**Hand-over after the customer visit**

The customer is a consumer brand with no factory. It wants a robot vacuum that also wipes the floor, with a station that charges it and sucks out its dust. We make it under contract, in their colours, at 30,000 sets a year. Their buyers have flats with hard floors, low carpets, pets and long hair, and don't want to touch dust every day. It is a middle-market product: cost counts on every part, but returns hurt them more.

What they need:
- The robot maps the rooms by itself, also in the dark under beds, and doesn't fall down stairs.
- It passes under furniture 110 mm high. Its rigid body is at most 390 mm across.
- It crosses door sills of 12 mm and travels at 0.25 m/s or more.
- It runs 3 hours on a charge in quiet mode, with 7,500 Pa of suction available at full power.
- It holds at least 0.3 litres of dust and 0.2 litres of water.
- The station fits in 360 mm wide, 180 mm deep and 310 mm high when closed, with everything that sticks out. It stands loose on the floor against a wall.
- The station empties the robot with 20 kPa and 950 W, from a 230 V European socket without using its earth. It stores at least 2 litres of dust, to be thrown away without a cloud.
- Robot and station together weigh under 7 kg.
- Household safety to IEC 60335-2-2. A test finger must not reach a fan, even with containers out and lids open.
- Owners clear hair and clogs, and change worn parts, with a screwdriver at most.

Our side is the usual appliance set-up: an assembly hall and a tool room, with suppliers for sheet metal, castings, plastics, electronics, turned parts, springs, rubber, foam, textiles, packaging and standard motors.

## Design

**What has to fit under 110 mm**

Mapping in the dark rules out a camera alone, so I take a bought lidar scanner. It must look over the robot's own top, which costs height: top panel at 78 mm, turret to 96 mm. That leaves 14 mm under the furniture limit.

The body is round, so that it can turn on the spot, and the two drive wheels stand on its centre line, 228 mm apart. A caster carries the nose. The battery lies just behind it and balances dust and water at the tail. The robot backs into its station, because the dust container is then next to the port.

Dust and water could lie side by side. But with the blower beside it the drawer can be only 132 mm wide, and the 70 mm throat behind the roller lies in its middle. With the filter on one side, that leaves 25 mm inside a tank on the other: 25 × 50 × 107 mm is 0.13 litres, too little. So I stack them. The dust box has about 124 cm² by 28 mm, or 0.35 litres; the tank above it has 132 cm² by 19 mm, or 0.25 litres. The tank is also the box's lid, and both slide out as one drawer.

**Wheels that climb and don't strip**

I allow 3.7 kg for the loaded robot. If two 66 mm wheels carry all of it, a 12 mm sill asks for 18 N × 25.5 mm = 0.46 N m at each. The drive is set for 0.3 N m continuous and 0.9 N m peak. A 12 V, 6 W motor through four spur stages, 56.7:1, turns the wheel at 520 degrees a second, which is 0.30 m/s.

The last gear pair decides the gearbox. At the peak its teeth carry 0.9 N m / 13.6 mm = 66 N. Acetal teeth of module 0.8, 7 mm wide and with round roots, see 66 / (7 × 0.8 × 0.30) = 39 MPa; warm acetal yields at about 55. At the 4 mm width of the wheel before it this would be 69 MPa. The gearbox cover therefore has a dome over the last stage. The output runs in two ball bearings, and the same five gears drive the side brush.

Each wheel's gearbox is also its swing arm. It drops the wheel by 28 mm. A spring pulls 9 N at 45 mm from the pivot, which gives about 6 N at the tyre, 64 mm away. That is less than the wheel's share of the weight, so the robot rides on firm stops. Arms are glass-filled nylon, because they hold the gear centres; housings are ABS.

**Hair, carpets and a moving air path**

A bristle roller winds up hair, so mine is all rubber: 40 mm across, with six vanes in a V, on a sawn aluminium tube. A 12 W motor drives it through 7.1:1. Its frame floats 5 mm up and 2.7 mm down at the roller. The throat behind it then moves by 7 mm up and 4 mm down, too much for a foam face to slide over without leaking. A silicone bellows joins it to a fixed mouth instead, and the drawer pushes against that mouth's gasket.

Air goes on through a flap, the dust box and a pleated filter to a 7,500 Pa blower. One side brush with three arms reaches about 62 mm beyond the bumper.

With the drawer out, a finger could reach the blower through its duct. The duct's port is a moulded grille with 4 mm slots, 5 mm below the blades.

The mop plate hangs on magnets, while two pegs take its drag. A small pump feeds two drip holes above the pad.

**A shallow station that doesn't tip**

The station's motor weighs 0.85 kg and its casing is 96 mm across, which sets the depth. I could put it above the dust bag, at about 200 mm. The feet are 80 mm apart front to back, so its mass, 36 mm from the rear pair, would pass over them at 10 degrees of tilt. Below the bag, with its middle at 76 mm, it takes 25 degrees. That counts the motor alone; the whole station, lid open, is to be tilt-tested. So the motor, supply and duct stand behind the dock, and a 2.6 litre bag with a self-closing mouth lies above them.

Suction presses on the lid: 20 kPa over 308 × 103 mm is 634 N, or 79 N on each of eight ribs. With the 2.4 mm skin, a 7 mm rib sees about 28 MPa; ABS yields near 40. The chamber's 3 mm long walls, 127 mm high, see about 27 MPa. Both loads return at every emptying, so their life is to be tested. A grille with 4 mm slots lies 20 mm above the fan, and a reed switch stops it when the lid opens.

Sprung bronze leaves, 8 mm wide, meet brass plates 18 mm wide on the robot, so it may park 5 mm off to either side. Infrared beacons guide it. The dock panel is dark polycarbonate, with the beacons behind it.

**Making 30,000 sets**

At this volume moulds pay, and nearly everything rigid is injection moulded: ABS for the bodies, a flame-retardant grade round the station's mains parts, acetal where things slide. Most walls are 2 to 3 mm with 0.55 to 0.6 degrees of draft, and inside corners are rounded. Edges where mould halves shut on each other lean by 4 degrees. Seals that flex are pressed from rubber or silicone, flat ones are die-cut foam, and the contacts are stamped. Left and right arms, covers and housings need their own moulds; I accept that, as their gears are common.

I buy the motors, lidar, blowers, pump, battery, supply, sensors, filter and bag.

Leads run from sockets along the main board's edges, past the wheel housings to the tail, with slack at the arms, roller frame and bumper. Two soft water tubes join tank, pump and mop.

Wheel, brush and roller modules are built first and go into the chassis. Blower, board and drawer follow, then the shell, lidar, turret, top panel and bumper. Battery, side brush and mop go on from below. In the station everything but the lid's switch is wired in the open on the base; four long screws then clamp both bodies and the bag chamber to it.

For service the roller guard pulls off by hand, and the roller slides 4.8 mm sideways and drops out. The side brush has one screw, the battery cover four. A clip on the caster's stem would lie under the shell, so a small plate with two screws holds the caster from below. A clear hatch under the station shows clogs in the duct.

**Against the brief**

- Height 96 mm and body 346 mm: met.
- Speed: met, 0.30 m/s at rated torque.
- Dust 0.35, water 0.25 and bag 2.6 litres: met.
- Throwing the dust away without a cloud: to be tested. The bag's mouth closes by itself.
- Station: width and height met, at 324 mm and 278 mm. It is 161 mm deep from free contact leaf to hinge; whether the cord bends aside in the 19 mm left is to be measured. Whether it slides when the robot docks is to be tested.
- Mass: met on an estimate of 6.1 kg.
- Running time: to be tested. With 2 Ah cells, 4 Ah / 1.3 A = 3.1 hours in quiet mode would leave only 3% to spare when new, and nothing once they age. The pack therefore has 3 Ah cells of the same size, at a higher price: aged to 80%, they give 6 Ah × 0.8 / 1.3 A = 3.7 hours. At full suction, 4.4 A leaves 82 minutes with new cells.
- Suction of 7,500 Pa and 20 kPa: the units are chosen for it; to be tested at floor and port.
- 950 W at 230 V without earth: plug, cord and supply are made for it; the insulation round the fan is to be tested.
- Sills of 12 mm: missed on narrow ones, to be tested on wide ones. They pass under the bumper, and skids lift the nose. On a narrow sill the battery cover, 9.5 mm up, rests on it while the tyres press with only 6 N each. They then pull 12 N × 0.6 = 7 N, no more than the other 24 N drag at 0.3. The side brush's screw head, 5.8 mm up, can catch too; it needs a ramp. The wheel springs must be stronger, by how much is to be worked out from the wheel's share of the empty robot.
- Mapping, stairs and household safety: to be tested. Four sensors watch the edges ahead and beside. With these alone the robot could back down a stair, so two more look down just ahead of the mop. In reverse they pass an edge 54 mm before the tyres do, which at 0.30 m/s leaves 0.18 s to stop. By then 117 mm of the tail hang over the edge; whether the robot tips there with dust box and tank full is to be tested too. Driving ahead, it has only 21 mm before the caster reaches the edge, or 0.07 s; that needs the same test.
- Service by the owner: met for roller, scraper, side brush, filter, mop, battery and caster. Missed for tyres, as the shell has to come off first; I ask the customer whether a workshop may change them. For clogs the hatch opens with four screws; reach into the riser is to be tried.
- Pet hair, low carpets and returns: not shown; pick-up and life tests must come first. The mop doesn't lift, so I ask the customer whether owners may take it off for carpets.
- Cost: not costed; to be worked out before release.

The weak spots are my own trades. The last gear pair has a margin of only 1.4 on yield at a jammed wheel. The turret takes knocks from edges above the bumper. I estimate 110 N, so its four posts are 3.5 mm wide, and each hides about 6 degrees of the scan. The robot's blower isn't switched off when the drawer is out; only the grille protects. Nothing guides the robot mechanically into the dock. Before release I test the gears warm against repeated jams, the turret at that load, the grille with the test finger, and parking within those 5 mm.

The model below doesn't have the stronger wheel springs or the ramp at the side brush's screw yet. They come before release, and so do the customer's answers on the tyres and the mop.

design.py (build123d, millimetres) builds the pieces and their assembly, and ends with product, the parts list, where each made piece names the folder of its shop programs. Its other words: bodies: what moves as one, the first standing still; joins: how the copies of a body hold; joints: a tree, each at 0 in the pose drawn; stops: copies that meet at the end of a range; couples: gears, screws, belts and cables; followers: pushed along until they touch; springs: their two ends; cables: drawn only; order: each copy with the way it comes from, and how far; show: about six seconds of the product at work; bends: pressed aside as the other moves; limbs: a latch, tab or flap that bends as part of its piece; yearly: how many are made in a year; spec: the ratings, loads, sizes and flows of such a product; drives: what moves each axis; tools: tool points with their payload. Part 1 of 5:

FILE: design.py
"""Robot vacuum and mop with its dust station. The robot faces -y, +x is its left, and it stands docked."""
import math
from functools import cache
from itertools import accumulate, pairwise

from build123d import *


# Moulding and fastening
WALL = 2
SKIN = 2.2  # walls that show
DRAFT = 0.6  # degrees
SHUT_OFF = 4  # degrees; an edge along which the halves of a mould shut on each other
ROOT, RIB_ROOT = 1, 0.5  # radius in the inside corners of walls; at the feet of ribs
GATE_RELIEF = 0.8  # room for a gate's vestige
PILOT, CLEAR, BOSS = 2.3, 3.2, 6  # tapping screw 2.9
SMALL_PILOT, SMALL_CLEAR, SMALL_BOSS = 1.75, 2.5, 4.6  # tapping screw 2.2
TIGHT, GLUE = 0.05, 0.1  # interference of a press fit; play of a glued seat
MAGNET_D, MAGNET_H = 8, 3

# Body
FRONT_R, REAR_R = 165, 171  # behind the bumper; at the tail
WAIST_Y = (4, 10)  # the step between the two
BELLY, FLOOR = 16, 18  # the chassis plate
DECK, TOP = 76, 78  # the top panel lies between
PANEL_FRONT_R, PANEL_REAR_R, PANEL_EAR_X = 157, 170.5, 163.4
RECESS_R, RECESS_SLOPE, RECESS_DEPTH = 84.5, 9, 1.5
RECESS = TOP - RECESS_DEPTH
SKIRT_Y, SKIRT_Z = -21, 63  # the shell's short front skirt
GRILLE = (20, 100, 28, 66)  # y from, to; z from, to
GRILLE_PITCH, GRILLE_SLOT = 7, 2.6
GRILLE_RIBS = (14, 21, 28)  # degrees aft of the axle; they tie the bars from inside
KEY_Y, KEY_X, KEY_PAD, KEY_TRAVEL, LIGHT_Y = -101, 14.5, (50, 20), 0.3, -119
KEY_PLAY = (0.25, 0.4)  # above the pad's rim, and under it with the switches pressed home
TOWERS = [(124, -92), (152, 24), (95, 124)]  # each side
TOWER_TOP = 63
CLIPS = [(92, -120), (148, -40), (158, 42), (104, 122)]  # each side
CLIP_Z = 67
SHELL_GATE = (0, 72.5)  # on the deck

# Bumper
BUMPER_R, BAND_R, LIP_R = 172.5, 174, 161.2
BUMPER_FOOT, BAND_Z, BAND_ARC = 15.8, (19, 27), 169
BUMPER_END = ((160.4, -16), (172.5, -3))
BUMPER_TRAVEL, BUMPER_FLOAT, BUMPER_CENTRING = 4, 3.5, 35  # back; to each side; the slope in degrees of the V that centres it
WINDOW, WINDOW_Z = (51, 16), 47
STRIP_SCREW_R, STRIP_SCREW_ANGLES = 166.5, (7, 35, 80)  # each side of ahead
STRIP_BOSS_TOP, STRIP_CUP, STRIP_PEG, STRIP_PEG_D = 26, 7, (60, -148.5), 3
FEELER_PIVOT, FEELER_Z, FEELER_ANGLE = (17, -128), 58.2, 28
FEELER_SPRING_Y, FEELER_VANE_Y, BARRIER_X, BARRIER = -97, -84, 9, (4, 7)
FRONT_SENSOR_X, FRONT_SENSOR_Y = 19, -160

# Turret and lidar
LIDAR_Y, TURRET_R, TURRET_TOP, TURRET_WINDOW = -20, 39, 96, (80, 91)
TURRET_POST_W, TURRET_POST_ROOT = 3.5, 2
TURRET_BORE_R, TURRET_CORE_R, TURRET_CORE_D = 32.5, 35, 1.5  # sill and posts reach in so far; each post's root is cored from below
WELL, WELL_FLOOR = (-40, 68, -59.5, 19.5), 58  # the shell's well for the lidar
LIDAR_SCREWS = [(x, y) for x in (-32, 32) for y in (-30, 30)]
LIDAR_SEAT, LIDAR_MOTOR_X, BELT_Z = 65.5, 52, 70
BELT_D, HEAD_PULLEY_R, MOTOR_PULLEY_R = 1.5, 25, 5

# Spur gears: (module, pinion's teeth, wheel's teeth) from the motor on
TRAIN = [(0.5, 12, 30), (0.6, 12, 36), (0.8, 12, 32), (0.8, 12, 34)]  # wheels and side brush, 56.7 : 1
ROLLER_TRAIN = [(0.7, 12, 40), (0.8, 16, 34)]  # 7.1 : 1
SHIFT, THINNING = 0.3, 0.06
ROUND_ROOTS = TRAIN[2:]  # the stages that carry the most have full round roots
LOW, HIGH, BOX_H = (0.2, 4.6), (5.4, 9.8), 10  # the two gear levels and the room above a gearbox's floor
NARROW, WIDE = (0.2, 4.2), (4.8, 11.8)  # the levels of the third wheel and of the output wheel
DOME_H, DOME_R, HEAD_NOTCH = 12, (14.7, 6.5), 4.8  # the cover's room over the output wheel and its pinion; round a screw's head in its rim
GEAR_WEB, GEAR_RIM, WIDE_RIM = 2.2, 1.4, 2  # a wheel's web; its rim under the roots
GEAR_PIN, GEAR_PIN_SEAT, GEAR_BORE, PIN_DEPTH = 2, 1.98, 2.2, 1  # the pins end in blind holes
PIN_BOSS, PIN_BOSS_H = 4.4, 1.5
GEAR_GATES, ROLLER_GEAR_GATE = (2.4, 3.4, 2.4), 4.8  # how far from its axis each cluster gear has its gate
BOX_R = (17.5, 14.3)  # at the output, at the motor
BOX_SCREWS = [(11, 14.5), (11, -14.5), (46, 11.8), (46, -11.8)]
BEARING_688, BEARING_686 = (8, 16, 5), (6, 13, 5)
SEAT_LAND, SEAT_TIGHT = 2.8, 0.09  # the part of a bearing's seat that has no draft, and its interference
CASE_BOSS, SEAT_BOSS, SEAT_LIP, COVER_BEARING_Z = 20, 19.4, 1, 8  # round a bearing 688; the one in a cover lies in the hollow of its gear
SQUARE, SQUARE_Z = 5.6, (-12.8, -6.8)  # the output's drive end
MOTOR_SCREW_Y, ROLLER_MOTOR_SCREW_Y = 8.5, 8  # motor sizes 370 and 500; size 385

# Wheel modules
WHEEL_R, WHEEL_W, WHEEL_X, RIM_R, LUGS = 33, 18, 114, 28, 20
ARM_X, ARM_TILT, ARM_DROP = 126, 6, 25  # gearbox floor; degrees up toward the motor; degrees of swing
ARM_PIVOT, PIVOT_PIN, PIVOT_ENDS = (62, -18.5), (4, 60), (-40.5, 14.5)
LEVER_Y, SPRING_X, SPRING_Z, SPRING_L = (-75, -69), 134.5, 66, 78
HOOD_X, HOOD_Y, HOOD_TOP = (83, 101.2, 142.8), (-79.4, -37.5, 39.6), 58
HOOD_SCREWS = [(80.6, -46), (145.2, 8), (120, 42)]
DROP_SWITCH, DROP_BODY, DROP_TOP, DROP_REACH = (SPRING_X, -42), (5.8, 12.8), 60.5, 10.2
PIVOT_TAB, PIVOT_PLAY = 11, 0.15  # the tabs that carry the pivot pin and locate a housing in the chassis
MOTOR_LEAD = (90, -56)

# Caster
CASTER_Y, CASTER_TRAIL, CASTER_R, CASTER_W = -134, 6, 12, 16
FORK_R, FORK_ROOF, FORK_TOP, SOCKET_TOP, STEM_D = 20.6, 26, 33, 43, 5
KEEPER_SCREW = (10, -110.5)  # each side
NOSE_SKID_X, NOSE_SKID = 24, [(-153, BELLY), (-138, 5, 4), (-133, 5, 4), (-122, 9, 1), (-122, BELLY)]  # each side of the caster

# Side brush
BRUSH_AT, BRUSH_KNEE, BRUSH_POSE = (-100, -104), 45, 20
BRUSH_REACH = 92  # the bristles are drawn straight, and end short of tyre and caster
BRUSH_BOX_Z, BRUSH_BOX_TURN = 23, -24
BRUSH_BOX_FEET = [(2, 19.6), (66, 15.8), (40, -17.6)]

# Roller unit
ROLLER_Y, ROLLER_R, ROLLER_L, SLEEVE_L, VANES, VANE_TWIST = 12, 20, 153, 152, 6, -24
TUBE_D, TUBE_WALL, TUBE_KEY = 22.2, 1, (1.5, 2)
CROSS, CROSS_DEPTH, ROLLER_SLIDE = (7.8, 2.4), 4.5, 4.8  # the drive end: across, and a vane's width; how far the roller slides to come off it
CHAMBER_R, CHAMBER_X, FRAME_FOOT = 22, 83, 7.5
FRAME_PIVOT, FRAME_ARM_X, FRAME_SAG, FRAME_FLOAT = (-40, 21), 55, 3, 5.5  # y, z; degrees below and above a flat floor
FRAME_SCREW_Y, FRAME_TAB_X, ROLLER_DRIVE_ANGLE = 26.5, (47, 51), 55
ROLLER_BOX_POSTS = [(8, 14.9), (8, -14.9), (50, 0)]
THROAT_X, THROAT_Z = 35, (25, 45)
MOUTH_Y, MOUTH_GASKET, MOUTH_SCREW = (47.2, 49.2), 4, (42.5, 44)
BELLOWS_CREST, BELLOWS_VALLEY, BELLOWS_WALL, BELLOWS_FLANGE = 3.7, -0.3, 1.15, 1.1  # out from the throat; the wall is measured the same way
COLLAR_WALL, COLLAR_GROOVE, COLLAR_BARB = 1.2, 0.8, 1  # the collars that the bellows is stretched over
GUARD_HOOK_X, GUARD_REAR, GUARD_FOOT, SKID_Z = 62, 42.5, 4.5, 1.5
SCRAPER_Y, SCRAPER_STUDS, SCRAPER_STUD_Y = 29.5, (-72, -35, 0, 35, 72), 39.3
ROLLER_OPENING = (-100, 98, -19, 43)

# Battery, board and small units
POCKET, POCKET_TOP = (-67, 82, -101, -57), 55
BATTERY, BATTERY_AT = (137, 38.5, 38.5), (4.1, -79, 11.5)  # 2 x 2 x 2 cells 18650, with strips, protection board and wrap
COVER_SCREWS = [(x, y) for x in (-28, 45) for y in (-105.5, -52.5)]
BATTERY_LEAD, CONNECTOR = (76.4, -87.5), (14, 5.2)
BOARD_Z, BOARD_T = 61.4, 1.6
BOARD = (-66, 66, -137, -63)
SOCKETS = {  # the mouths of the board's plugs: x, y, and the way they face
    "pump": (66, -68, 0), "speaker": (66, -75.5, 0), "battery": (66, BATTERY_LEAD[1], 0), "left tail": (66, -101.5, 0), "left wheel": (66, -116, 0), "left cliff": (66, -129.5, 0),
    "roller": (-66, -68, 180), "right wheel": (-66, -81, 180), "blower": (-66, -96, 180), "right tail": (-66, -108, 180), "right cliff": (-66, -118.5, 180), "side brush": (-66, -127, 180),
    "front left cliff": (35, -137, 270), "front sensor": (0, -137, 270), "front right cliff": (-35, -137, 270),
    "lidar": (-46, -63, 90), "thermistor": (46, -137, 270)}
BOARD_POSTS = [(-49, -84), (52, -68)]
CLIFFS = [(35, -149, 13), (148.5, -30, 90), (107, 53.6, 0)]  # x, y, turn; each side
CLIFF = (16, 6.4)
PUMP_AT, SPEAKER_AT, EAR_Y, UNIT_SEAT = (92, 78), (128, 68), 17, 26
CONTACT_X, CONTACT_Y, CONTACT_W, CONTACT_T, CONTACT_Z, CONTACT_SCREW_Y = 82, 144, 18, 0.61, (20, 36), 136
CONTACT_TAIL, EYE, EYE_Y = 7.5, 1.8, -5.2  # behind the screw; the eye that a lead is soldered in
HOMING_Y, HOMING_Z, HOMING, HOMING_KEY = 125, 42, (11, 4, 8), 4  # rear receivers: width, ahead of and behind the screw; a rib in a notch aims each
CONTACT_NOTCH = (22, 54)  # in the shell: width, top
TAIL_SKID_X, TAIL_SKID = 52, [(62, BELLY), (86, 3, 4), (90, 3, 2), (95, BELLY)]

# Air path
BLOWER_AT, BLOWER_R, BLOWER_Z, BLOWER_SEAT = (-103, 82), 34, (40, 64), 48
BLOWER_EAR_R, BLOWER_EAR_ANGLES, BLOWER_INLET = 39, (55, 188, 305), 28
OUTLET = (-34, -16, 4, 21)  # across and up, from the blower's centre and underside
INTAKE, INTAKE_X, INTAKE_SCREW = (57, 107, 20, 38), (-67.6, -124), (-130, 90)

# Bin, tank and mop
BIN_X, BIN_FRONT, BIN_FLAT, BIN_OUT = 65.8, 52, 163, 170
BIN_Z, TANK_Z = (18.3, 48), (49, 70.3)
BIN_INLET, BIN_OUTLET, BIN_PORT = (33, 27, 39), (60, 104, 24, 36), (18, 26, 37)
STUD_D, FLAP_STUDS, FLAP_STUD_Z, INLET_STUDS, INLET_STUD_Z = 2.6, (-12, 12), 41, (-24, 0, 24), 42.3
TANK_HINGE, TANK_EAR_X, TANK_PIN, TANK_PIN_SEAT, TANK_OPEN = (48.5, 49.5), (42, 46), (2, 10), 1.97, 100
CATCH_X, CATCH_W, CATCH_T, CATCH_Z, CATCH_BARB, CATCH_BEND = 39, 9, 1.8, 31, 1, 4
BIN_SEAL, BIN_LAND = 1.5, 1.2
GRIP_X, GRIP_Y, GRIP_LIP, GRIP_WALL = (12.4, 32.4), 156.5, 4, 1.8  # the finger pockets beside the latch
SPIGOT, SPIGOT_BORE, FILLER_AT, FILLER_D, HOSE_D = (60, 54.5), 3, (35, 125), 18, 3.6
FILLER_TAB, FILLER_TETHER, FILLER_DISH = 22, 22, (16, 20, 4)  # from the filler's centre; width, length, depth
LATCH_Y, LATCH_TRAVEL, LATCH_SPRING = 163, 2.5, (51, 68)
OVERTRAVEL = 0.8  # the bin goes so much further in than it sits, so that its latch rises freely
FILTER, FILTER_GASKET = (-60.8, -49.8, 54.6, 126), 4
MOP_FRONT, MOP_R, MOP_T = 98, 169, 4  # the pad's pile is drawn pressed to the floor
MOP_PEG, MOP_PEG_D, MOP_PEG_TOP, DRIP_AT, DRIP_X, DRIP_Y = (99, 111.5), 4, 23, (85, 108), 45, 115.5
MOP_MAGNETS = [(110.5, 113.5, BELLY), (-110.5, 113.5, BELLY), (0, 158, BELLY - 2.6)]  # z: where each pair meets
MOP_NOSE_X, MOP_NOSE_Z, MOP_RAMP = 128, 1.2, 30  # the ramp that lifts the mop over a sill; degrees

# Station, about its own centre
STATION_Y, STATION, STATION_R = 231, (317, 112.6), 30  # at the seam
SEAM, RIM, STATION_TOP, STATION_WALL = 133, 272, 278, 3
STATION_DRAFT = 0.55  # both halves of the upright body widen from the seam
LID_FLARE = 2.2
DOCK_X, DOCK_Z, DOCK_R, DOCK_Y = 110, (15, 116), 16, -47
STRIP_X, STRIP_Z, STRIP_RISE = (39, 72), (64, 112), 1.4
LIGHT_BAR, LIGHT_BAR_Z = (25, 4), 124
HORN_Y, HORN_SCREW_Z, HORN_LEAD_Z = -73, 66, 59.5
LEAF_W, LEAF_T, LEAF_BEND_R, LEAF_ANGLES = 8, 0.38, 1.5, (26, 60)
PORT, PORT_Z, SNOUT_Y = (52, 19), 33.2, -62
STATION_TOWERS = [(x, y) for x in (-138, 138) for y in (-34, 34)]
FEET = [(x, y) for x in (-118, 118) for y in (-40, 40)]
RISER, DUCT_Z, DUCT_TOP = (-145, -119, -14, 14), (19, 48), 124  # the dust duct's bore
DUCT_SCREWS = [(20, 52.3), (-60, 52.3), (RISER[1] + 4.3, 112), (RISER[0] - 4.3, 112), (RISER[0] - 4.3, 62)]
HATCH, HATCH_SEAT, HATCH_GASKET = (-92, 20, -10, 10), 15, 3  # the opening in the duct's floor
HATCH_SCREWS = [(x, y) for x in (-76, 8) for y in (-19.6, 19.6)]
FAN_AT, CASING_R, CASING_Z, FAN_Z = (80, 4), 48, (24, 124), (30, 122)
CASING_SCREW_R, FAN_COLLAR = 39, 60
GUARD_BAR, GUARD_SLOT = 2, 4  # the grilles at the station's fan and at the robot's blower
CHAMBER, CHAMBER_Z, CHAMBER_WALL = (308, 103), (142, 272.5), 3
HOLDER_TOP, BAG_PORT_Z, BAG_PORT = 212, 190, 26
HINGE, HINGE_X, KNUCKLE, LID_OPEN = (63, 269), 95, 4.2, 100
LID_CATCH, REED_MAGNET = (124, -40.5), (144, 2)
BEACON_Y, BEACON, BEACON_Z = -37, (90, 52), 102  # the station's board
BEACON_SOCKETS = {"right contact": (-45, -8, 180), "supply": (-14, -26, 270), "left contact": (14, -26, 270), "lid": (28, 26, 90)}
BEAM_X, BEAM_Z = 3, 104  # the two middle beacons
BEACON_SCREWS = [(x, z) for x in (-32, 32) for z in (-20, 6)]
SUPPLY, SUPPLY_AT = (76, 30, 44), (-66, 38)
CORD_AT, CORD_D, CORD_HOLE, CORD_WALL = (-8, 28), 6, (12.7, 11.7), 22  # x, z; the bushing's hole, and over its flats; the base's wall under it
PLUG_WAY = (16, 42, -47, -31)  # the opening in the deck over the lid switch's socket
VENTS, VENT_Z = range(10, 101, 6), (28, 78)


# ---------------------------------------------------------------- sketches and features

def polar(r, angle, at=(0, 0)):
    return at[0] + r * math.cos(math.radians(angle)), at[1] + r * math.sin(math.radians(angle))


def turn(point, angle, about=(0, 0)):
    x, y = point[0] - about[0], point[1] - about[1]
    return polar(math.hypot(x, y), math.degrees(math.atan2(y, x)) + angle, about)


def both(points):
    """The points of the left side, then their mirror images."""
    return [(side * p[0], *p[1:]) for side in (1, -1) for p in points]


def lean(height, angle=DRAFT):
    return height * math.tan(math.radians(angle))


def outline(*corners):
    """A polygon; a corner (x, y, r) is rounded."""
    with BuildSketch() as s:
        Polygon(*[c[:2] for c in corners], align=None)
        for x, y, r in (c for c in corners if len(c) > 2):
            fillet(s.vertices().sort_by_distance((x, y, 0))[0], r)
    return s.sketch


def rect(x0, x1, y0, y1, r=0):
    with BuildSketch() as s:
        with Locations(((x0 + x1) / 2, (y0 + y1) / 2)):
            RectangleRounded(abs(x1 - x0), abs(y1 - y0), r) if r else Rectangle(abs(x1 - x0), abs(y1 - y0))
    return s.sketch


def plate(w, h, r=0, at=(0, 0), grow=0):
    """A centred rectangle, grown all round."""
    return rect(at[0] - w / 2 - grow, at[0] + w / 2 + grow, at[1] - h / 2 - grow, at[1] + h / 2 + grow, r and max(r + grow, 0.3))


def disc(d, at=(0, 0)):
    with BuildSketch() as s:
        with Locations(at):
            Circle(d / 2)
    return s.sketch


def oval(w, h, at=(0, 0)):
    with BuildSketch() as s:
        with Locations(at):
            SlotOverall(max(w, h), min(w, h), rotation=0 if w > h else 90)
    return s.sketch


def pear_line(r0, r1, length):
    """The line round two circles that lie along x."""
    a = math.degrees(math.acos((r0 - r1) / length))
    with BuildLine() as line:
        ThreePointArc(polar(r0, a), (-r0, 0), polar(r0, -a))
        Line(polar(r0, -a), polar(r1, -a, (length, 0)))
        ThreePointArc(polar(r1, -a, (length, 0)), (length + r1, 0), polar(r1, a, (length, 0)))
        Line(polar(r1, a, (length, 0)), polar(r0, a))
    return line.wire()


def pear(r0, r1, length):
    line = pear_line(r0, r1, length)
    with BuildSketch() as s:
        make_face(line.edges())
    return s.sketch


def sector(r0, r1, a0, a1):
    with BuildSketch() as s:
        with BuildLine():
            for r in (r0, r1):
                CenterArc((0, 0), r, a0, a1 - a0)
            for a in (a0, a1):
                Line(polar(r0, a), polar(r1, a))
        make_face()
    return s.sketch


def pad(sketch, z0, z1, angle=DRAFT, on=Plane.XY):
    """The sketch extruded from z0 to z1; it narrows on the way by the draft angle."""
    way = on.z_dir * math.copysign(1, z1 - z0)
    with BuildPart() as p:
        extrude(on.offset(z0) * sketch, amount=abs(z1 - z0), dir=way)
        if angle:
            draft([f for f in p.faces() if abs(f.normal_at().dot(way)) < 0.01], Plane(on.offset(z0).origin, z_dir=way), angle)
    return p.part


def slab(sketch, z0, z1):
    return pad(sketch, z0, z1, 0)


def pad_x(sketch, x0, x1, angle=DRAFT):
    """The sketch is drawn in y and z."""
    return pad(sketch, x0, x1, angle, Plane.YZ)


def pad_y(sketch, y0, y1, angle=DRAFT):
    """The sketch is drawn in x and z."""
    return pad(sketch, -y0, -y1, angle, Plane.XZ)


def block(x0, x1, y0, y1, z0, z1):
    return slab(rect(x0, x1, y0, y1), z0, z1)


def post(at, d, z0, z1, angle=DRAFT):
    return pad(disc(d, at), z0, z1, angle)


def rod(at, d, z0, z1):
    return post(at, d, z0, z1, 0)


def turned(*profile, at=(0, 0), start=0, arc=360):
    """The profile (r, z) revolved about an upright axis."""
    section = Plane.XZ.rotated((0, 0, start)) * outline(*profile)
    with BuildPart() as p:
        revolve(section, Axis.Z, arc)
    return Pos(*at) * p.part


def roots(part, z, way=1):
    """The edges along which walls, ribs and posts rise from a floor at z, or hang from a roof (way -1)."""
    floor = {e for f in part.faces().filter_by(Plane.XY) if abs(f.center().Z - z) < 0.01 and f.normal_at().Z * way > 0 for e in f.edges()}
    return ShapeList(e for f in part.faces() if (f.center().Z - z) * way > ROOT / 2 for e in f.edges() if e in floor)


def eased(solid, level, r=ROOT, axis=Axis.Z):
    """The solid with the rim of its end face at that level rounded; cut out as a room, it leaves round inside corners."""
    with BuildPart() as p:
        add(solid)
        fillet(p.edges().filter_by_position(axis, level - 0.01, level + 0.01), r)
    return p.part


def footed(solid, z, way=1, r=ROOT):
    """A wall, rib or post with its root blended all round into the floor at z, or into a roof (way -1)."""
    ground = block(-300, 300, -300, 300, z, z - 3 * way)
    with BuildPart() as p:
        add([solid, ground])
        fillet(roots(p.part, z, way), r)
        add(ground, mode=CUT)
    return p.part


def gate_dimple(at, z, way):
    """Room in a face at z for the vestige of the sprue on the piece that lies against it."""
    return post(at, 9, z, z + way * GATE_RELIEF, 45)


def pilot(at, z0, z1, d=PILOT):
    """A screw's pilot hole from z0 to z1, with its lead-in."""
    way, taper = math.copysign(0.4, z1 - z0), lean(abs(z1 - z0)) / 2
    return turned((0, z0), (d / 2 + 0.4, z0), (d / 2 + taper, z0 + way), (d / 2 - taper, z1), (0, z1), at=at)


def press_bore(at, d, z0, z1, lead=0.25):
    """A bore from its mouth at z0 to z1, with a lead-in."""
    return turned((0, z0), (d / 2 + lead, z0), (d / 2, z0 + math.copysign(lead, z1 - z0)), (d / 2, z1), (0, z1), at=at)


def bearing_seat(mouth, way):
    """What is cut for a bearing 688 that is pressed in along z, up to a lip."""
    seat, width = (BEARING_688[1] - SEAT_TIGHT) / 2, BEARING_688[2]
    return turned(*[(r, mouth + way * depth) for r, depth in [(0, 0), (seat + 0.4, 0), (seat + 0.06, 0.4), (seat, width - SEAT_LAND), (seat, width), (6.6, width), (6.6, 8), (0, 8)]])


def stud(at, z, wall):
    """A rubber stud from z up, whose barb is pulled through a wall."""
    r, far = STUD_D / 2 + 0.15, z + wall
    return turned((0, z), (r, z), (r, far), (r + 0.6, far), (r + 0.6, far + 0.6), (0.8, far + 3), (0, far + 3), at=at)


@cache
def teeth(module, count, shift, round_roots=False):
    """Involute teeth of 20 degrees. A wheel has a tooth on +x, a pinion (shifted out) a gap."""
    pitch, pressure = module * count / 2, math.radians(20)
    base, tip, root = pitch * math.cos(pressure), pitch + module * (1 + shift), pitch - module * (1.25 - shift)
    involute = lambda a: math.tan(a) - a
    thick = module * (math.pi / 2 + 2 * shift * math.tan(pressure)) - THINNING
    half = lambda r: math.degrees(thick / (2 * pitch) + involute(pressure) - involute(math.acos(min(base / r, 1))))
    foot = root * math.tan(math.radians(45 + (180 / count - half(root)) / 2)) if round_roots else root
    flank = (foot, (max(foot, base) + tip) / 2 - 0.2 * module, tip)
    with BuildLine() as tooth:
        for side in (-1, 1):
            ThreePointArc(*[polar(r, side * half(r)) for r in flank])
        Line(polar(tip, -half(tip)), polar(tip, half(tip)))
        left, right = polar(foot, half(foot)), polar(foot, 360 / count - half(foot))
        ThreePointArc(left, polar(root, 180 / count), right) if round_roots else Line(left, right)
    with BuildSketch() as s:
        make_face([Rot(Z=(k + (shift > 0) / 2) * 360 / count) * edge for k in range(count) for edge in tooth.edges()])
    return s.sketch


def axes(train):
    """Where a train's shafts lie along its gearbox, from the motor's to the output's at 0."""
    return [*accumulate((m * (a + b) / 2 for m, a, b in reversed(train)), initial=0)][::-1]


def on_arm(point):
    """A point (along, up) of a wheel arm as (y, z) of the robot."""
    along, up = turn(point, ARM_TILT)
    return -along, WHEEL_R + up


def to_arm(y, z):
    return turn((-y, z - WHEEL_R), -ARM_TILT)


CUT = Mode.SUBTRACT
SHAFTS, ROLLER_SHAFTS = axes(TRAIN), axes(ROLLER_TRAIN)
MOTOR_X, ROLLER_MOTOR_X = SHAFTS[0], ROLLER_SHAFTS[0]
PIVOT_Y, PIVOT_Z = on_arm(ARM_PIVOT)
STRIP_SCREWS = both([polar(STRIP_SCREW_R, a - 90) for a in STRIP_SCREW_ANGLES])
BLOWER_EARS = [polar(BLOWER_EAR_R, a) for a in BLOWER_EAR_ANGLES]
BRUSH_BOX_SCREWS = [turn((BRUSH_AT[0] + x, BRUSH_AT[1] + y), BRUSH_BOX_TURN, BRUSH_AT) for x, y in BRUSH_BOX_FEET]
CASING_SCREWS = [polar(CASING_SCREW_R, a) for a in (0, 120, 240)]
PIVOT_CAP_X, PIVOT_CAP_SCREW = FRAME_ARM_X + 6, 7.5


# ---------------------------------------------------------------- gears and gearboxes
# A gearbox is drawn about its output axis: x runs to the motor, z = 0 is the inside of its floor.

def pinion(stage, shaft, z0, z1):
    """It is pressed on until it is flush with the shaft's end."""
    module, count, _ = stage
    with BuildPart() as p:
        extrude(Plane.XY.offset(z0) * teeth(module, count, SHIFT), amount=z1 - z0)
        add([press_bore((0, 0), shaft - TIGHT, mouth, (z0 + z1) / 2) for mouth in (z0, z1)], mode=CUT)
    return p.part


def gear_wheel(stage, level, hub, hollow_side, rim_wall=GEAR_RIM):
    """A toothed rim on a web; the face on hollow_side (-1 below, 1 above) is cored out."""
    module, _, count = stage
    face, web, rim = level[hollow_side > 0], level[hollow_side < 0] + GEAR_WEB * hollow_side, module * (count / 2 - 1.55) - rim_wall
    with BuildPart() as p:
        extrude(Plane.XY.offset(level[0]) * teeth(module, count, -SHIFT, stage in ROUND_ROOTS), amount=level[1] - level[0])
        add(turned((hub / 2, face), (rim, face), (rim - 0.3, web), (hub / 2 + 0.3, web)), mode=CUT)
    return p.part


def cluster(driven, driving, wheel_low, low=LOW, high=HIGH):
    """The wheel of one stage and the pinion of the next, in one piece."""
    z0, z1 = (low[1], high[1]) if wheel_low else (low[0], high[0])
    with BuildPart() as p:
        add(gear_wheel(driven, low if wheel_low else high, 5.4, -1 if wheel_low else 1))
        extrude(Plane.XY.offset(z0) * teeth(driving[0], driving[1], SHIFT, driving in ROUND_ROOTS), amount=z1 - z0)
        add([rod((0, 0), GEAR_BORE, 0, DOME_H), rod((0, 0), PIN_BOSS + (2 if wheel_low else 1), 0, PIN_BOSS_H + low[0])], mode=CUT)
        if driving[1] > 12:
            add(turned((2.6, z1), (4, z1), (3.9, z1 - 3), (2.7, z1 - 3)), mode=CUT)
    return p.part


def make_motor_pinion():
    return pinion(TRAIN[0], 2, LOW[0] + 0.3, LOW[1])


def make_first_gear():
    return cluster(TRAIN[0], TRAIN[1], True)


def make_second_gear():
    return cluster(TRAIN[1], TRAIN[2], False)


def make_third_gear():
    return cluster(TRAIN[2], TRAIN[3], True, NARROW, WIDE)


SHAFT_TOP = COVER_BEARING_Z + BEARING_688[2]


def last_gear(stage, foot, level=HIGH, rim_wall=GEAR_RIM):
    """The last wheel of a train with its hollow shaft, which runs in a bearing 688 at each end."""
    seat = BEARING_688[0] / 2 + TIGHT / 4
    with BuildPart() as p:
        add(gear_wheel(stage, level, 7, 1, rim_wall))
        add(turned((0, foot), (seat - 0.4, foot), (seat, foot + 0.4), (seat, 0), (4.5, 0), (4.6, level[0]), (4.5, COVER_BEARING_Z),
                   (seat, COVER_BEARING_Z), (seat, SHAFT_TOP - 0.4), (seat - 0.4, SHAFT_TOP), (0, SHAFT_TOP)))
        add(post((0, 0), 4.8, SHAFT_TOP, -2.5), mode=CUT)
    return p.part


def make_output_gear():
    """A square drives the hub."""
    with BuildPart() as p:
        add([last_gear(TRAIN[3], SQUARE_Z[1], WIDE, WIDE_RIM), pad(plate(SQUARE, SQUARE, 1.2), SQUARE_Z[1], SQUARE_Z[0])])
        add(pilot((0, 0), SQUARE_Z[0], -4), mode=CUT)
    return p.part


def make_roller_pinion():
    return pinion(ROLLER_TRAIN[0], 2.3, LOW[0] + 0.3, LOW[1])


def make_roller_cluster():
    return cluster(ROLLER_TRAIN[0], ROLLER_TRAIN[1], True)


def flatted(d, flats, grow=0, at=(0, 0)):
    """A round with two flats."""
    with BuildSketch() as s:
        with Locations(at):
            Circle(d / 2 + grow)
            Rectangle(flats + 2 * grow, 2 * d, mode=Mode.INTERSECT)
    return s.sketch


PLUG_FLANGE = 1.5
PLUG_GAP = CHAMBER_X - ROLLER_L / 2  # from the tube's end to the chamber's
PLUG_FACE = PLUG_FLANGE - PLUG_GAP - WALL  # of the drive plug, in the gearbox


def cross(grow=0):
    """Four vanes within a round."""
    across, vane = CROSS
    with BuildSketch() as s:
        for angle in (0, 90):
            Rectangle(across + 2, vane + 2 * grow, rotation=angle)
        Circle(across / 2 + grow, mode=Mode.INTERSECT)
    return s.sketch


def make_roller_gear():
    """A cross on its shaft drives the roller on four flanks."""
    root, tip, r = -BEARING_688[2] - 0.4, PLUG_FACE - CROSS_DEPTH, CROSS[0] / 2
    with BuildPart() as p:
        add(pad(cross(), root + 0.5, tip))
        add(turned((0, root + 0.5), (r + 1, root + 0.5), (r + 1, tip + 1.7), (r - 0.7, tip), (0, tip)), mode=Mode.INTERSECT)
        add(last_gear(ROLLER_TRAIN[1], root))
    return p.part


def box_outline(grow=0):
    return pear(BOX_R[0] + grow, BOX_R[1] + grow, MOTOR_X)


def motor_holes(x, spacing, boss, z0, z1):
    return [rod((x, 0), boss + 0.2, z0, z1), *[rod((x, y), 2.8, z0, z1) for y in (spacing, -spacing)]]


def gate_groove(x, r, z, way):
    """A ring in a floor or cover, in which the vestige of a gear's gate runs free."""
    return turned((r - 0.8, z), (r + 0.8, z), (r + 0.65, z + way * 0.5), (r - 0.65, z + way * 0.5), at=(x, 0))


def gear_case():
    """The tub that the wheel arms and the side brush share: bearing pocket, pin holes and screw bosses."""
    with BuildPart() as p:
        add(pad(box_outline(), BOX_H, -WALL))
        add([eased(pad(box_outline(-WALL), BOX_H, 0), 0), gate_groove(SHAFTS[2], GEAR_GATES[1], 0, -1)], mode=CUT)
        add([post(at, SMALL_BOSS, 0, BOX_H) for at in BOX_SCREWS])
        add(footed(post((0, 0), CASE_BOSS, -WALL, -BEARING_688[2] - 1.5), -WALL, -1))
        add([bearing_seat(0, -1), *[pilot(at, BOX_H, 2, SMALL_PILOT) for at in BOX_SCREWS]], mode=CUT)
        add([rod((x, 0), PIN_BOSS, 0, PIN_BOSS_H) for x in SHAFTS[1:-1]])
        add([press_bore((x, 0), GEAR_PIN_SEAT, PIN_BOSS_H, -PIN_DEPTH) for x in SHAFTS[1:-1]], mode=CUT)
    return p.part


def bearing_cover(blank, screws, pins, gates):
    """It holds the far ends of the gear pins, and the output's second bearing. pins: (x, z); gates: (x, r, z)."""
    with BuildPart() as p:
        add(blank)
        add([bearing_seat(COVER_BEARING_Z, 1), *[rod(at, SMALL_CLEAR, BOX_H, BOX_H + WALL) for at in screws]], mode=CUT)
        add([press_bore((x, 0), GEAR_PIN + 0.1, z, z + PIN_DEPTH + 0.05) for x, z in pins], mode=CUT)
        add([gate_groove(x, r, z, 1) for x, r, z in gates], mode=CUT)
    return p.part


def gear_cover():
    """A dome as high as the bearing's boss makes room for the wide last stage."""
    face, top, rounds = BOX_H + WALL, DOME_H + WALL, list(zip([(0, 0), (SHAFTS[3], 0)], DOME_R))
    with BuildPart() as p:
        extrude(Plane.XY.offset(BOX_H) * box_outline(), amount=WALL)
        add([eased(post(at, 2 * (r + WALL), face, top), top) for at, r in rounds])
        add([eased(post(at, 2 * r, BOX_H, DOME_H), DOME_H, RIB_ROOT) for at, r in rounds], mode=CUT)
        add([post(at, HEAD_NOTCH, face, top, -DRAFT) for at in BOX_SCREWS[:2]], mode=CUT)
        add(footed(post((0, 0), SEAT_BOSS, DOME_H, COVER_BEARING_Z), DOME_H, -1, RIB_ROOT))
    pins = [(SHAFTS[1], BOX_H), (SHAFTS[2], BOX_H), (SHAFTS[3], DOME_H)]
    return bearing_cover(p.part, BOX_SCREWS, pins, [(SHAFTS[1], GEAR_GATES[0], BOX_H), (SHAFTS[3], GEAR_GATES[2], DOME_H)])


# ---------------------------------------------------------------- wheel modules

def pivot_bore():
    return post(ARM_PIVOT, PIVOT_PIN[0] + 0.2, PIVOT_ENDS[0], BOX_H, -0.55)


@cache
def make_right_arm():
    """Swing arm and gearbox in one: pivot sleeve under the motor, spring lever above it."""
    lever = outline(*[(*to_arm(y, z), *r) for y, z, *r in
                      [(LEVER_Y[0], 42), (LEVER_Y[0], SPRING_Z + 4, 2), (LEVER_Y[1], SPRING_Z + 4), (LEVER_Y[1], 50), (LEVER_Y[0] + 1.2, 42)]])
    with BuildPart() as p:
        add(gear_case())
        add(post(ARM_PIVOT, 8.4, BOX_H, PIVOT_ENDS[0]))
        add(pad(plate(4, 3, at=(ARM_PIVOT[0], -14.5)), BOX_H, -WALL))
        extrude(Plane.XY.offset(BOX_H - 3) * lever, amount=3)
        add(rod(to_arm(sum(LEVER_Y) / 2, SPRING_Z), 2.2, 0, BOX_H), mode=CUT)
        add(pivot_bore(), mode=CUT)
        add(motor_holes(MOTOR_X, MOTOR_SCREW_Y, 6.4, -WALL, 0), mode=CUT)
    return p.part


@cache
def make_right_arm_cover():
    with BuildPart() as p:
        add(gear_cover())
        add([block(ARM_PIVOT[0] - 4.2, ARM_PIVOT[0] + 4.2, ARM_PIVOT[1], -13, BOX_H, BOX_H + WALL), rod(ARM_PIVOT, 8.4, BOX_H, BOX_H + WALL)])
        add(rod(ARM_PIVOT, 7.4, BOX_H + WALL, PIVOT_ENDS[1]))
        add(rod(ARM_PIVOT, PIVOT_PIN[0] + 0.2, BOX_H, PIVOT_ENDS[1]), mode=CUT)
    return p.part


def mirrored(part, plane):
    with BuildPart() as p:
        mirror(part, about=plane)
    return p.part


def make_left_arm():
    return mirrored(make_right_arm(), Plane.XZ)


def make_left_arm_cover():
    return mirrored(make_right_arm_cover(), Plane.XZ)


def hood_outline(inset=0):
    (x0, x1, x2), (y0, y1, y2), i = HOOD_X, HOOD_Y, inset
    return outline((x0 + i, y0 + i, 5 - i), (x2 - i, y0 + i, 6 - i), (x2 - i, y2 - i, 5 - i), (x1 + i, y2 - i, 5 - i), (x1 + i, y1 - i, 1 + i), (x0 + i, y1 - i, 5 - i))


def wheel_arch(inset):
    """The crown of the housing over the tyre."""
    r, x0, x1 = WHEEL_R + 3.8 - inset, HOOD_X[1] + 0.6 + inset, ARM_X + 0.4 - inset
    edge = ROOT + WALL - inset
    drum = Plane((0, 0, WHEEL_R), x_dir=(0, 0, -1), z_dir=(1, 0, 0)) * turned((0, x0 - 0.6), (r, x0 + 0.4, edge), (r, x1 - 0.4, edge), (0, x1 + 0.6))
    return drum & block(0, 200, -50, 50, HOOD_TOP - 0.5 - inset, 80)


SPRING_POST_Y = LEVER_Y[1] + SPRING_L


@cache
def make_left_housing():
    """Hood over wheel and arm. A rib under its roof is the arm's upper stop, the end of the lever's slot the lower one.
    The pivot pin slips into two tabs that reach down into the chassis, and ribs of the chassis close its ends."""
    foot, tip = [turn((LEVER_Y[1], z), -ARM_DROP, (PIVOT_Y, PIVOT_Z)) for z in (50, SPRING_Z)]
    slot_end = foot[0] + (tip[0] - foot[0]) * (HOOD_TOP - foot[1]) / (tip[1] - foot[1])
    roof = HOOD_TOP - WALL
    with BuildPart() as p:
        add([pad(hood_outline(), FLOOR, HOOD_TOP), wheel_arch(0)])
        add([post(at, BOSS, FLOOR, FLOOR + 11) for at in HOOD_SCREWS])
        add([eased(pad(hood_outline(WALL), FLOOR, roof), roof), wheel_arch(WALL)], mode=CUT)
        add([pad(oval(WALL, PIVOT_TAB - 0.2, (x, PIVOT_Y + 0.5)), FLOOR, BELLY, 4) for x in (HOOD_X[0] + WALL / 2, HOOD_X[2] - WALL / 2)])
        add(pad(rect(ARM_X + 4, ARM_X + BOX_H + WALL, -0.8, 0.8), roof, WHEEL_R + BOX_R[0]))
        add(pad(rect(SPRING_X - 1.6, SPRING_X + 1.6, SPRING_POST_Y - 0.08, SPRING_POST_Y + 7), HOOD_TOP, SPRING_Z + 4))
        add([pilot(at, FLOOR, FLOOR + 9.5) for at in HOOD_SCREWS], mode=CUT)
        add([block(SPRING_X - 2.2, SPRING_X + 2.2, LEVER_Y[0] - 1, slot_end, roof, HOOD_TOP), slab(plate(*DROP_BODY, at=DROP_SWITCH, grow=0.1), roof, HOOD_TOP),
             slab(oval(7, 14, MOTOR_LEAD), roof, HOOD_TOP)], mode=CUT)
        add([pad_x(disc(PIVOT_PIN[0] + PIVOT_PLAY, (PIVOT_Y, PIVOT_Z)), 80, 145, 0), pad_x(disc(2.2, (SPRING_POST_Y + 3, SPRING_Z)), 130, 140, 0)], mode=CUT)
    return p.part


def make_right_housing():
    return mirrored(make_left_housing(), Plane.YZ)


def rim_profile(half):
    return [(RIM_R - 0.2, -half), (RIM_R, 0), (RIM_R - 0.2, half)]


HUB_SEAT = SQUARE_Z[0] + ARM_X - WHEEL_X  # the shaft's end, from the wheel's middle


def square_socket(z0, z1):
    return pad(plate(SQUARE, SQUARE, 1.2, grow=0.08), z1, z0)


@cache
def make_wheel_hub():
    half, top = WHEEL_W / 2, HUB_SEAT + SQUARE_Z[1] - SQUARE_Z[0] - 0.1
    web = HUB_SEAT - WALL
    with BuildPart() as p:
        add(turned((0, web), (RIM_R - 2.2, web, ROOT), (RIM_R - 2, -half), *rim_profile(half), (RIM_R - 2, half), (RIM_R - 2.2, HUB_SEAT), (5.3, HUB_SEAT), (5.2, top), (0, top)))
        add([pad(Rot(Z=a) * rect(4.5, RIM_R - 1.5, -0.65, 0.65), HUB_SEAT, top - 1) for a in range(0, 360, 60)])
        fillet(roots(p.part, HUB_SEAT), RIB_ROOT)
        add([square_socket(HUB_SEAT, top), rod((0, 0), CLEAR, web, HUB_SEAT)], mode=CUT)
    return p.part


def make_tyre():
    """Two staggered rows of lugs, moulded over the hub."""
    half, base = WHEEL_W / 2, WHEEL_R - 2
    with BuildPart() as p:
        add(turned(*rim_profile(half), (base - 0.1, half), (base, 0), (base - 0.1, -half)))
        for side in (1, -1):
            lug = pad(sector(base - 1, WHEEL_R, -5.5, 5.5), 0, side * half)
            with PolarLocations(0, LUGS, start_angle=90 / LUGS * (side + 1)):
                add(lug)
    return p.part


def coil(outer, wire, length):
    with BuildPart() as p:
        with BuildSketch():
            Circle(outer / 2)
            Circle(outer / 2 - wire, mode=CUT)
        extrude(amount=length)
    return p.part


WHEEL_SPRING, FEELER_SPRING, BIN_SPRING = (6.5, 0.7, SPRING_L), (5, 0.45, 14), (5.6, 0.5, LATCH_SPRING[1] - LATCH_SPRING[0])


def make_wheel_spring():
    # Its hooks go through the eyes of lever and post; they are not drawn
    return coil(*WHEEL_SPRING)


# ---------------------------------------------------------------- caster

FORK_SKIRT, FORK_CHEEK = BELLY + 0.5, CASTER_W / 2 + 0.4


def make_caster_fork():
    cheek = lambda side: pad(rect(side * FORK_CHEEK, side * (FORK_CHEEK + 2.6), CASTER_TRAIL - 6, CASTER_TRAIL + 6, 1), FORK_ROOF, CASTER_R - 4.5)
    with BuildPart() as p:
        add(turned((0, FORK_TOP), (4.7, FORK_TOP), (4.8, FORK_ROOF + WALL), (FORK_R - 0.2, FORK_ROOF + WALL, 3), (FORK_R, FORK_SKIRT),
                   (FORK_R - 1.8, FORK_SKIRT), (FORK_R - 2, FORK_ROOF, 1.2), (0, FORK_ROOF)))
        add([cheek(1), cheek(-1)])
        add([rod((0, 0), STEM_D - TIGHT, FORK_ROOF, FORK_TOP), *[Plane.YZ * press_bore((CASTER_TRAIL, CASTER_R), 3 - TIGHT, side * (FORK_CHEEK + 2.6), 0, 0.45) for side in (1, -1)]], mode=CUT)
    return p.part


def make_caster_roller():
    """A barrel, cored out from both ends."""
    half = CASTER_W / 2
    side = [(1.6, half), (3.4, half), (3.6, 1), (CASTER_R - 3.6, 1), (CASTER_R - 3.4, half), (CASTER_R - 1.6, half)]
    with BuildPart() as p:
        with BuildSketch(Plane.XZ):
            with BuildLine():
                Polyline(*[(r, -z) for r, z in reversed(side)], *side)
                ThreePointArc(side[-1], (CASTER_R, 0), (side[-1][0], -half))
            make_face()
        revolve(axis=Axis.Z)
    return p.part

STEM_HEAD, STEM_TIP = (8, 1.4), SOCKET_TOP


def stem_profile():
    r, head = STEM_D / 2, STEM_HEAD[0] / 2
    return [(0, FORK_ROOF - STEM_HEAD[1]), (head - 0.3, FORK_ROOF - STEM_HEAD[1]), (head, FORK_ROOF - STEM_HEAD[1] + 0.3), (head, FORK_ROOF), (r, FORK_ROOF),
            (r, STEM_TIP - 0.4), (r - 0.4, STEM_TIP), (0, STEM_TIP)]


def make_caster_stem():
    with BuildPart() as p:
        add(turned(*stem_profile()))
    return p.part


def make_caster_keeper():
    """It reaches under the fork's skirt, and holds the caster when the robot is lifted."""
    with BuildPart() as p:
        add(slab(rect(-14.5, 14.5, CASTER_Y + 16, CASTER_Y + 28.5, 3) - disc(2 * FORK_R - 3.2, (0, CASTER_Y)), BELLY - WALL, BELLY))
        add([rod(at, CLEAR, BELLY - WALL, BELLY) for at in both([KEEPER_SCREW])], mode=CUT)
    return p.part


# ---------------------------------------------------------------- side brush

def make_brush_case():
    foot = FLOOR - BRUSH_BOX_Z
    with BuildPart() as p:
        add(gear_case())
        add([post(at, BOSS + 0.2, BOX_H, foot) for at in BRUSH_BOX_FEET])
        add([cut for at in BRUSH_BOX_FEET for cut in (pilot(at, foot, foot + 8.5), post(at, 2.6, BOX_H, foot + 8.5))], mode=CUT)
    return p.part


def make_brush_cover():
    with BuildPart() as p:
        add(gear_cover())
        add(motor_holes(MOTOR_X, MOTOR_SCREW_Y, 6.4, BOX_H, BOX_H + WALL), mode=CUT)
    return p.part


BRUSH_SEAT = BRUSH_BOX_Z + SQUARE_Z[0]
BRUSH_ARM = [(7, 11), (16, 11), (BRUSH_KNEE - 8, 2.6), (BRUSH_KNEE + 3, 2.2)]  # the middle line of an arm: r, z
BRUSH_ANGLES = (0, 120, 240)


@cache
def make_tuft():
    """A bundle of nylon bristles that fans out to its tip."""
    with BuildPart() as p:
        for r, z, w, h in ((BRUSH_KNEE - 4, 2.45, 2, 1.6), (BRUSH_KNEE + 4, 2.15, 2, 1.6), (BRUSH_REACH, 0.7, 4, 1.4)):
            with BuildSketch(Plane.YZ.offset(r)):
                with Locations((0, z)):
                    Rectangle(w, h)
        loft(ruled=True)
    return p.part


def make_side_brush():
    top = BRUSH_BOX_Z + SQUARE_Z[1] - 0.1
    arm = pad_y(outline(*[(r, z + 1.6) for r, z in BRUSH_ARM], *[(r, z - 1.6) for r, z in reversed(BRUSH_ARM)]), -2, 2, 0)
    with BuildPart() as p:
        add(turned((0, BRUSH_SEAT - WALL), (7, BRUSH_SEAT - WALL), (9, BRUSH_SEAT - 0.8), (9, BRUSH_SEAT + 2.4), (5.6, BRUSH_SEAT + 2.6), (5.4, top), (0, top)))
        with PolarLocations(0, len(BRUSH_ANGLES)):
            add(arm)
            add(make_tuft(), mode=CUT)
        add([Rot(Z=BRUSH_BOX_TURN - BRUSH_POSE) * square_socket(BRUSH_SEAT, top), rod((0, 0), CLEAR, 0, BRUSH_SEAT)], mode=CUT)
    return p.part


# ---------------------------------------------------------------- roller unit, drawn in the robot's frame

ROLLER_Z, FRAME_SPLIT = ROLLER_R, FRAME_PIVOT[1]
VAULT_Z, PLUG_R_OUT = ROLLER_Z + 0.3, TUBE_D / 2 + 0.8
CAP_X, CAP_HALF = (CHAMBER_X, CHAMBER_X + 9.5), 9
FRAME_BACK = ROLLER_Y + CHAMBER_R + WALL
LEDGE = 1  # of the frame, for the guard's hooks
FRAME_SCREWS = [(ROLLER_Y + side * FRAME_SCREW_Y, FRAME_SPLIT) for side in (1, -1)]


def vault(grow):
    """The brush chamber above the parting."""
    r, end = CHAMBER_R + grow, CHAMBER_X + grow
    with BuildPart() as p:
        add(pad_x(disc(2 * r, (ROLLER_Y, VAULT_Z)), -CHAMBER_X - 5, end + 1, 0))
        add(pad(rect(-CHAMBER_X - 5, end, ROLLER_Y - 30, ROLLER_Y + 30), FRAME_SPLIT, 60), mode=Mode.INTERSECT)
        if not grow:
            fillet(p.edges().filter_by(GeomType.ELLIPSE).sort_by(Axis.X)[-1], ROOT)
    return p.part


def pocket_end(grow):
    """The end cap's pocket is open at its far end."""
    return CAP_X[1] + (0 if grow else 2)


def frame_plan(grow):
    r, half = CHAMBER_R + grow, CAP_HALF + 0.25 + grow
    side = [(-CHAMBER_X - 5, r), (CHAMBER_X + grow, r), (CHAMBER_X + grow, half, ROOT) if grow else (CHAMBER_X, half), (pocket_end(grow), half)]
    return outline(*[(x, ROLLER_Y + y, *c) for x, y, *c in side], *[(x, ROLLER_Y - y, *c) for x, y, *c in reversed(side)])


def frame_upper(grow):
    """The vault with the throat box and the pocket of the end cap."""
    half, throat, top, roof = CAP_HALF + 0.25 + grow, THROAT_X + 2 + grow, ROLLER_Z + CAP_HALF + 0.1 + grow, THROAT_Z[1] + 1 + grow
    pocket = pad(rect(CHAMBER_X - 3, pocket_end(grow), ROLLER_Y - half, ROLLER_Y + half), FRAME_SPLIT, top)
    throat_box = pad(rect(-throat, throat, ROLLER_Y + 2 - grow, ROLLER_Y + CHAMBER_R + grow, 0 if grow else ROOT), FRAME_SPLIT, roof)
    return [vault(grow), pocket, throat_box] if grow else [vault(0), eased(pocket, top), eased(throat_box, roof, RIB_ROOT)]


def throat(grow=0):
    return plate(2 * THROAT_X, THROAT_Z[1] - THROAT_Z[0], 3, (0, sum(THROAT_Z) / 2), grow)


def bellows_collar(y, way):
    """It stands round the throat on a wall at y; the groove behind its barb squeezes a flange of the bellows."""
    barb = y + way * COLLAR_GROOVE
    return [pad_y(throat(), y, barb, 0), pad_y(throat(COLLAR_BARB), barb, barb + way * COLLAR_BARB, 30)]


def collar_bore(y, way):
    return pad_y(throat(-COLLAR_WALL), y + way * (COLLAR_GROOVE + COLLAR_BARB), y - way * 2 * WALL)


@cache
def make_roller_frame():
    """Its weight keeps the roller on the floor. Over a dip two tabs come down on the chassis; at the top of the float a rib on the throat meets the shell."""
    front, y = ROLLER_Y - CHAMBER_R - WALL, FRAME_PIVOT[0]
    tab_y, tab_z = turn((ROLLER_OPENING[3] + 3, FLOOR), FRAME_SAG, FRAME_PIVOT)
    stop_y, stop_z = turn((ROLLER_Y, WELL_FLOOR - WALL), -FRAME_FLOAT, FRAME_PIVOT)
    with BuildPart() as p:
        add([*frame_upper(WALL), pad(frame_plan(WALL), FRAME_SPLIT, FRAME_FOOT), block(-10, 10, stop_y - 1.6, stop_y, THROAT_Z[1] + 1, stop_z)])
        for x in (FRAME_ARM_X, -FRAME_ARM_X):
            blade = rect(x - 1.5, x + 1.5, y - 3.5, front + 1.5)
            add([pad(blade, FRAME_SPLIT, FRAME_SPLIT + 6), slab(blade, FRAME_SPLIT - 1.6, FRAME_SPLIT)])
            add(pad_x(disc(5.8, FRAME_PIVOT), x, math.copysign(PIVOT_CAP_X + 4, x), 0))
        add([pad_x(disc(BOSS, at), -CHAMBER_X, -CHAMBER_X + 10.5, 0) for at in FRAME_SCREWS])
        add([pad_y(throat(COLLAR_BARB + 1), FRAME_BACK - 1, FRAME_BACK, 0), *bellows_collar(FRAME_BACK, 1)])
        for side in (1, -1):
            add([block(side * FRAME_TAB_X[0], side * FRAME_TAB_X[1], FRAME_BACK - 1.5, tab_y, tab_z, tab_z + 3),
                 *[slab(plate(10, 2 * LEDGE, at=(side * GUARD_HOOK_X, wall)), FRAME_SPLIT - 2, FRAME_SPLIT) for wall in (front, FRAME_BACK)]])
        add([*frame_upper(0), pad(frame_plan(0), FRAME_SPLIT, FRAME_FOOT, -DRAFT)], mode=CUT)
        add([block(-100, -CHAMBER_X, -50, 50, 0, 60), collar_bore(FRAME_BACK, 1)], mode=CUT)
        add([Plane.YZ * pilot(at, -CHAMBER_X, -CHAMBER_X + 9) for at in FRAME_SCREWS], mode=CUT)
    return p.part


HOOK_TIP = FRAME_SPLIT + 0.65
GUARD_HOOKS = [(x, ROLLER_Y + way * (CHAMBER_R + WALL + LEDGE + 0.1), way) for x in (GUARD_HOOK_X, -GUARD_HOOK_X) for way in (1, -1)]


def hook_window(x, y, way):
    return rect(x - 4, x + 4, y + way * 0.15, y - way * 2)


def make_roller_guard():
    """It holds the roller's end cap up and home, and its skids keep the vanes from being pressed more than 1.5. Its hooks are ramped both ways, so a hand pulls it off."""
    foot, front, window = GUARD_FOOT, ROLLER_Y - CHAMBER_R - 6, SLEEVE_L + 3
    skid = outline((front + 1.5, foot), (front + 10, SKID_Z), (GUARD_REAR - 10, SKID_Z), (GUARD_REAR - 1.5, foot))
    with BuildPart() as p:
        extrude(Plane.XY.offset(foot) * rect(-CHAMBER_X + 0.3, CAP_X[1] + 2.4, front, GUARD_REAR, 3), amount=FRAME_FOOT - foot)
        chamfer(p.edges().group_by(Axis.Z)[0], 1)
        add([slab(plate(window, 34, 1.5, (0, ROLLER_Y)), foot, FRAME_FOOT), *[rod((x, SCRAPER_STUD_Y), STUD_D, foot, FRAME_FOOT) for x in SCRAPER_STUDS]], mode=CUT)
        add([pad_x(skid, x - 2, x + 2, 0) & pad(plate(2.2, 80, at=(x, ROLLER_Y)), foot, 0, 3) for x in (window / 2 + 2.4, -window / 2 - 2.4)])
        add(pad(rect(CAP_X[0] + 3, CAP_X[0] + 5, ROLLER_Y - 7, ROLLER_Y + 7), FRAME_FOOT, ROLLER_Z - CAP_HALF - 0.05))
        add(pad(rect(CAP_X[1] + 0.1, CAP_X[1] + 2.3, ROLLER_Y - 7, ROLLER_Y + 7), FRAME_FOOT, ROLLER_Z - 4.5))
        add([pad(plate(WALL, 6, at=(CHAMBER_X - 1.3, ROLLER_Y + y)), FRAME_FOOT, FRAME_FOOT + 4) for y in (-16, 16)])
        for x, y, way in GUARD_HOOKS:
            hook = [(0.15, FRAME_FOOT), (0, FRAME_SPLIT - 0.05), (-0.7, HOOK_TIP), (-0.7, HOOK_TIP + 0.4), (0.6, HOOK_TIP + 2.6), (1.6, HOOK_TIP + 2.6), (1.9, FRAME_FOOT)]
            add(pad_x(outline(*[(y + way * a, z) for a, z in hook]), x - 5, x + 5, 0) & pad(plate(8, 10, at=(x, y)), FRAME_FOOT, 30, SHUT_OFF))
            add(slab(hook_window(x, y, way), foot, FRAME_FOOT), mode=CUT)
    return p.part


def make_scraper():
    """A rubber lip on the floor behind the roller: it seals the chamber, and stops what the vanes throw back."""
    y, under, rear = SCRAPER_Y, GUARD_FOOT - 1.2, GUARD_REAR - 1
    with BuildPart() as p:
        add(pad_x(outline((y, GUARD_FOOT), (y + 0.9, 0), (y + 1.7, 0), (y + 1.9, under), (rear, under), (rear, GUARD_FOOT)), -SLEEVE_L / 2 - 1, SLEEVE_L / 2 + 1, 0))
        add([stud((x, SCRAPER_STUD_Y), GUARD_FOOT, FRAME_FOOT - GUARD_FOOT) for x in SCRAPER_STUDS])
    return p.part


def make_pivot_cap():
    """It straddles a trunnion of the roller frame; a peg in the chassis keeps it from turning."""
    r = FRAME_SPLIT - FLOOR
    with BuildPart() as p:
        add(pad_x(outline((-6, FLOOR), (6.5, FLOOR), (6.4, FRAME_SPLIT + r + WALL, 2), (-5.9, FRAME_SPLIT + r + WALL)), -4, 4, 0) & pad(plate(6, 20), FLOOR, 30, SHUT_OFF))
        add([post((0, -PIVOT_CAP_SCREW), BOSS + 0.6, FLOOR, FLOOR + 10), rod((0, 4.8), 2.2, BELLY, FLOOR)])
        add([pad_x(disc(2 * r, (0, FRAME_SPLIT)), -5, 5, 0), block(-5, 5, -r, r, FLOOR, FRAME_SPLIT), pilot((0, -PIVOT_CAP_SCREW), FLOOR, FLOOR + 10)], mode=CUT)
    return p.part


def to_roller_box(y, z):
    return turn((ROLLER_Y - y, z - ROLLER_Z), -ROLLER_DRIVE_ANGLE)


def roller_box_outline(grow=0):
    return pear(17 + grow, 17.6 + grow, ROLLER_MOTOR_X - 3)
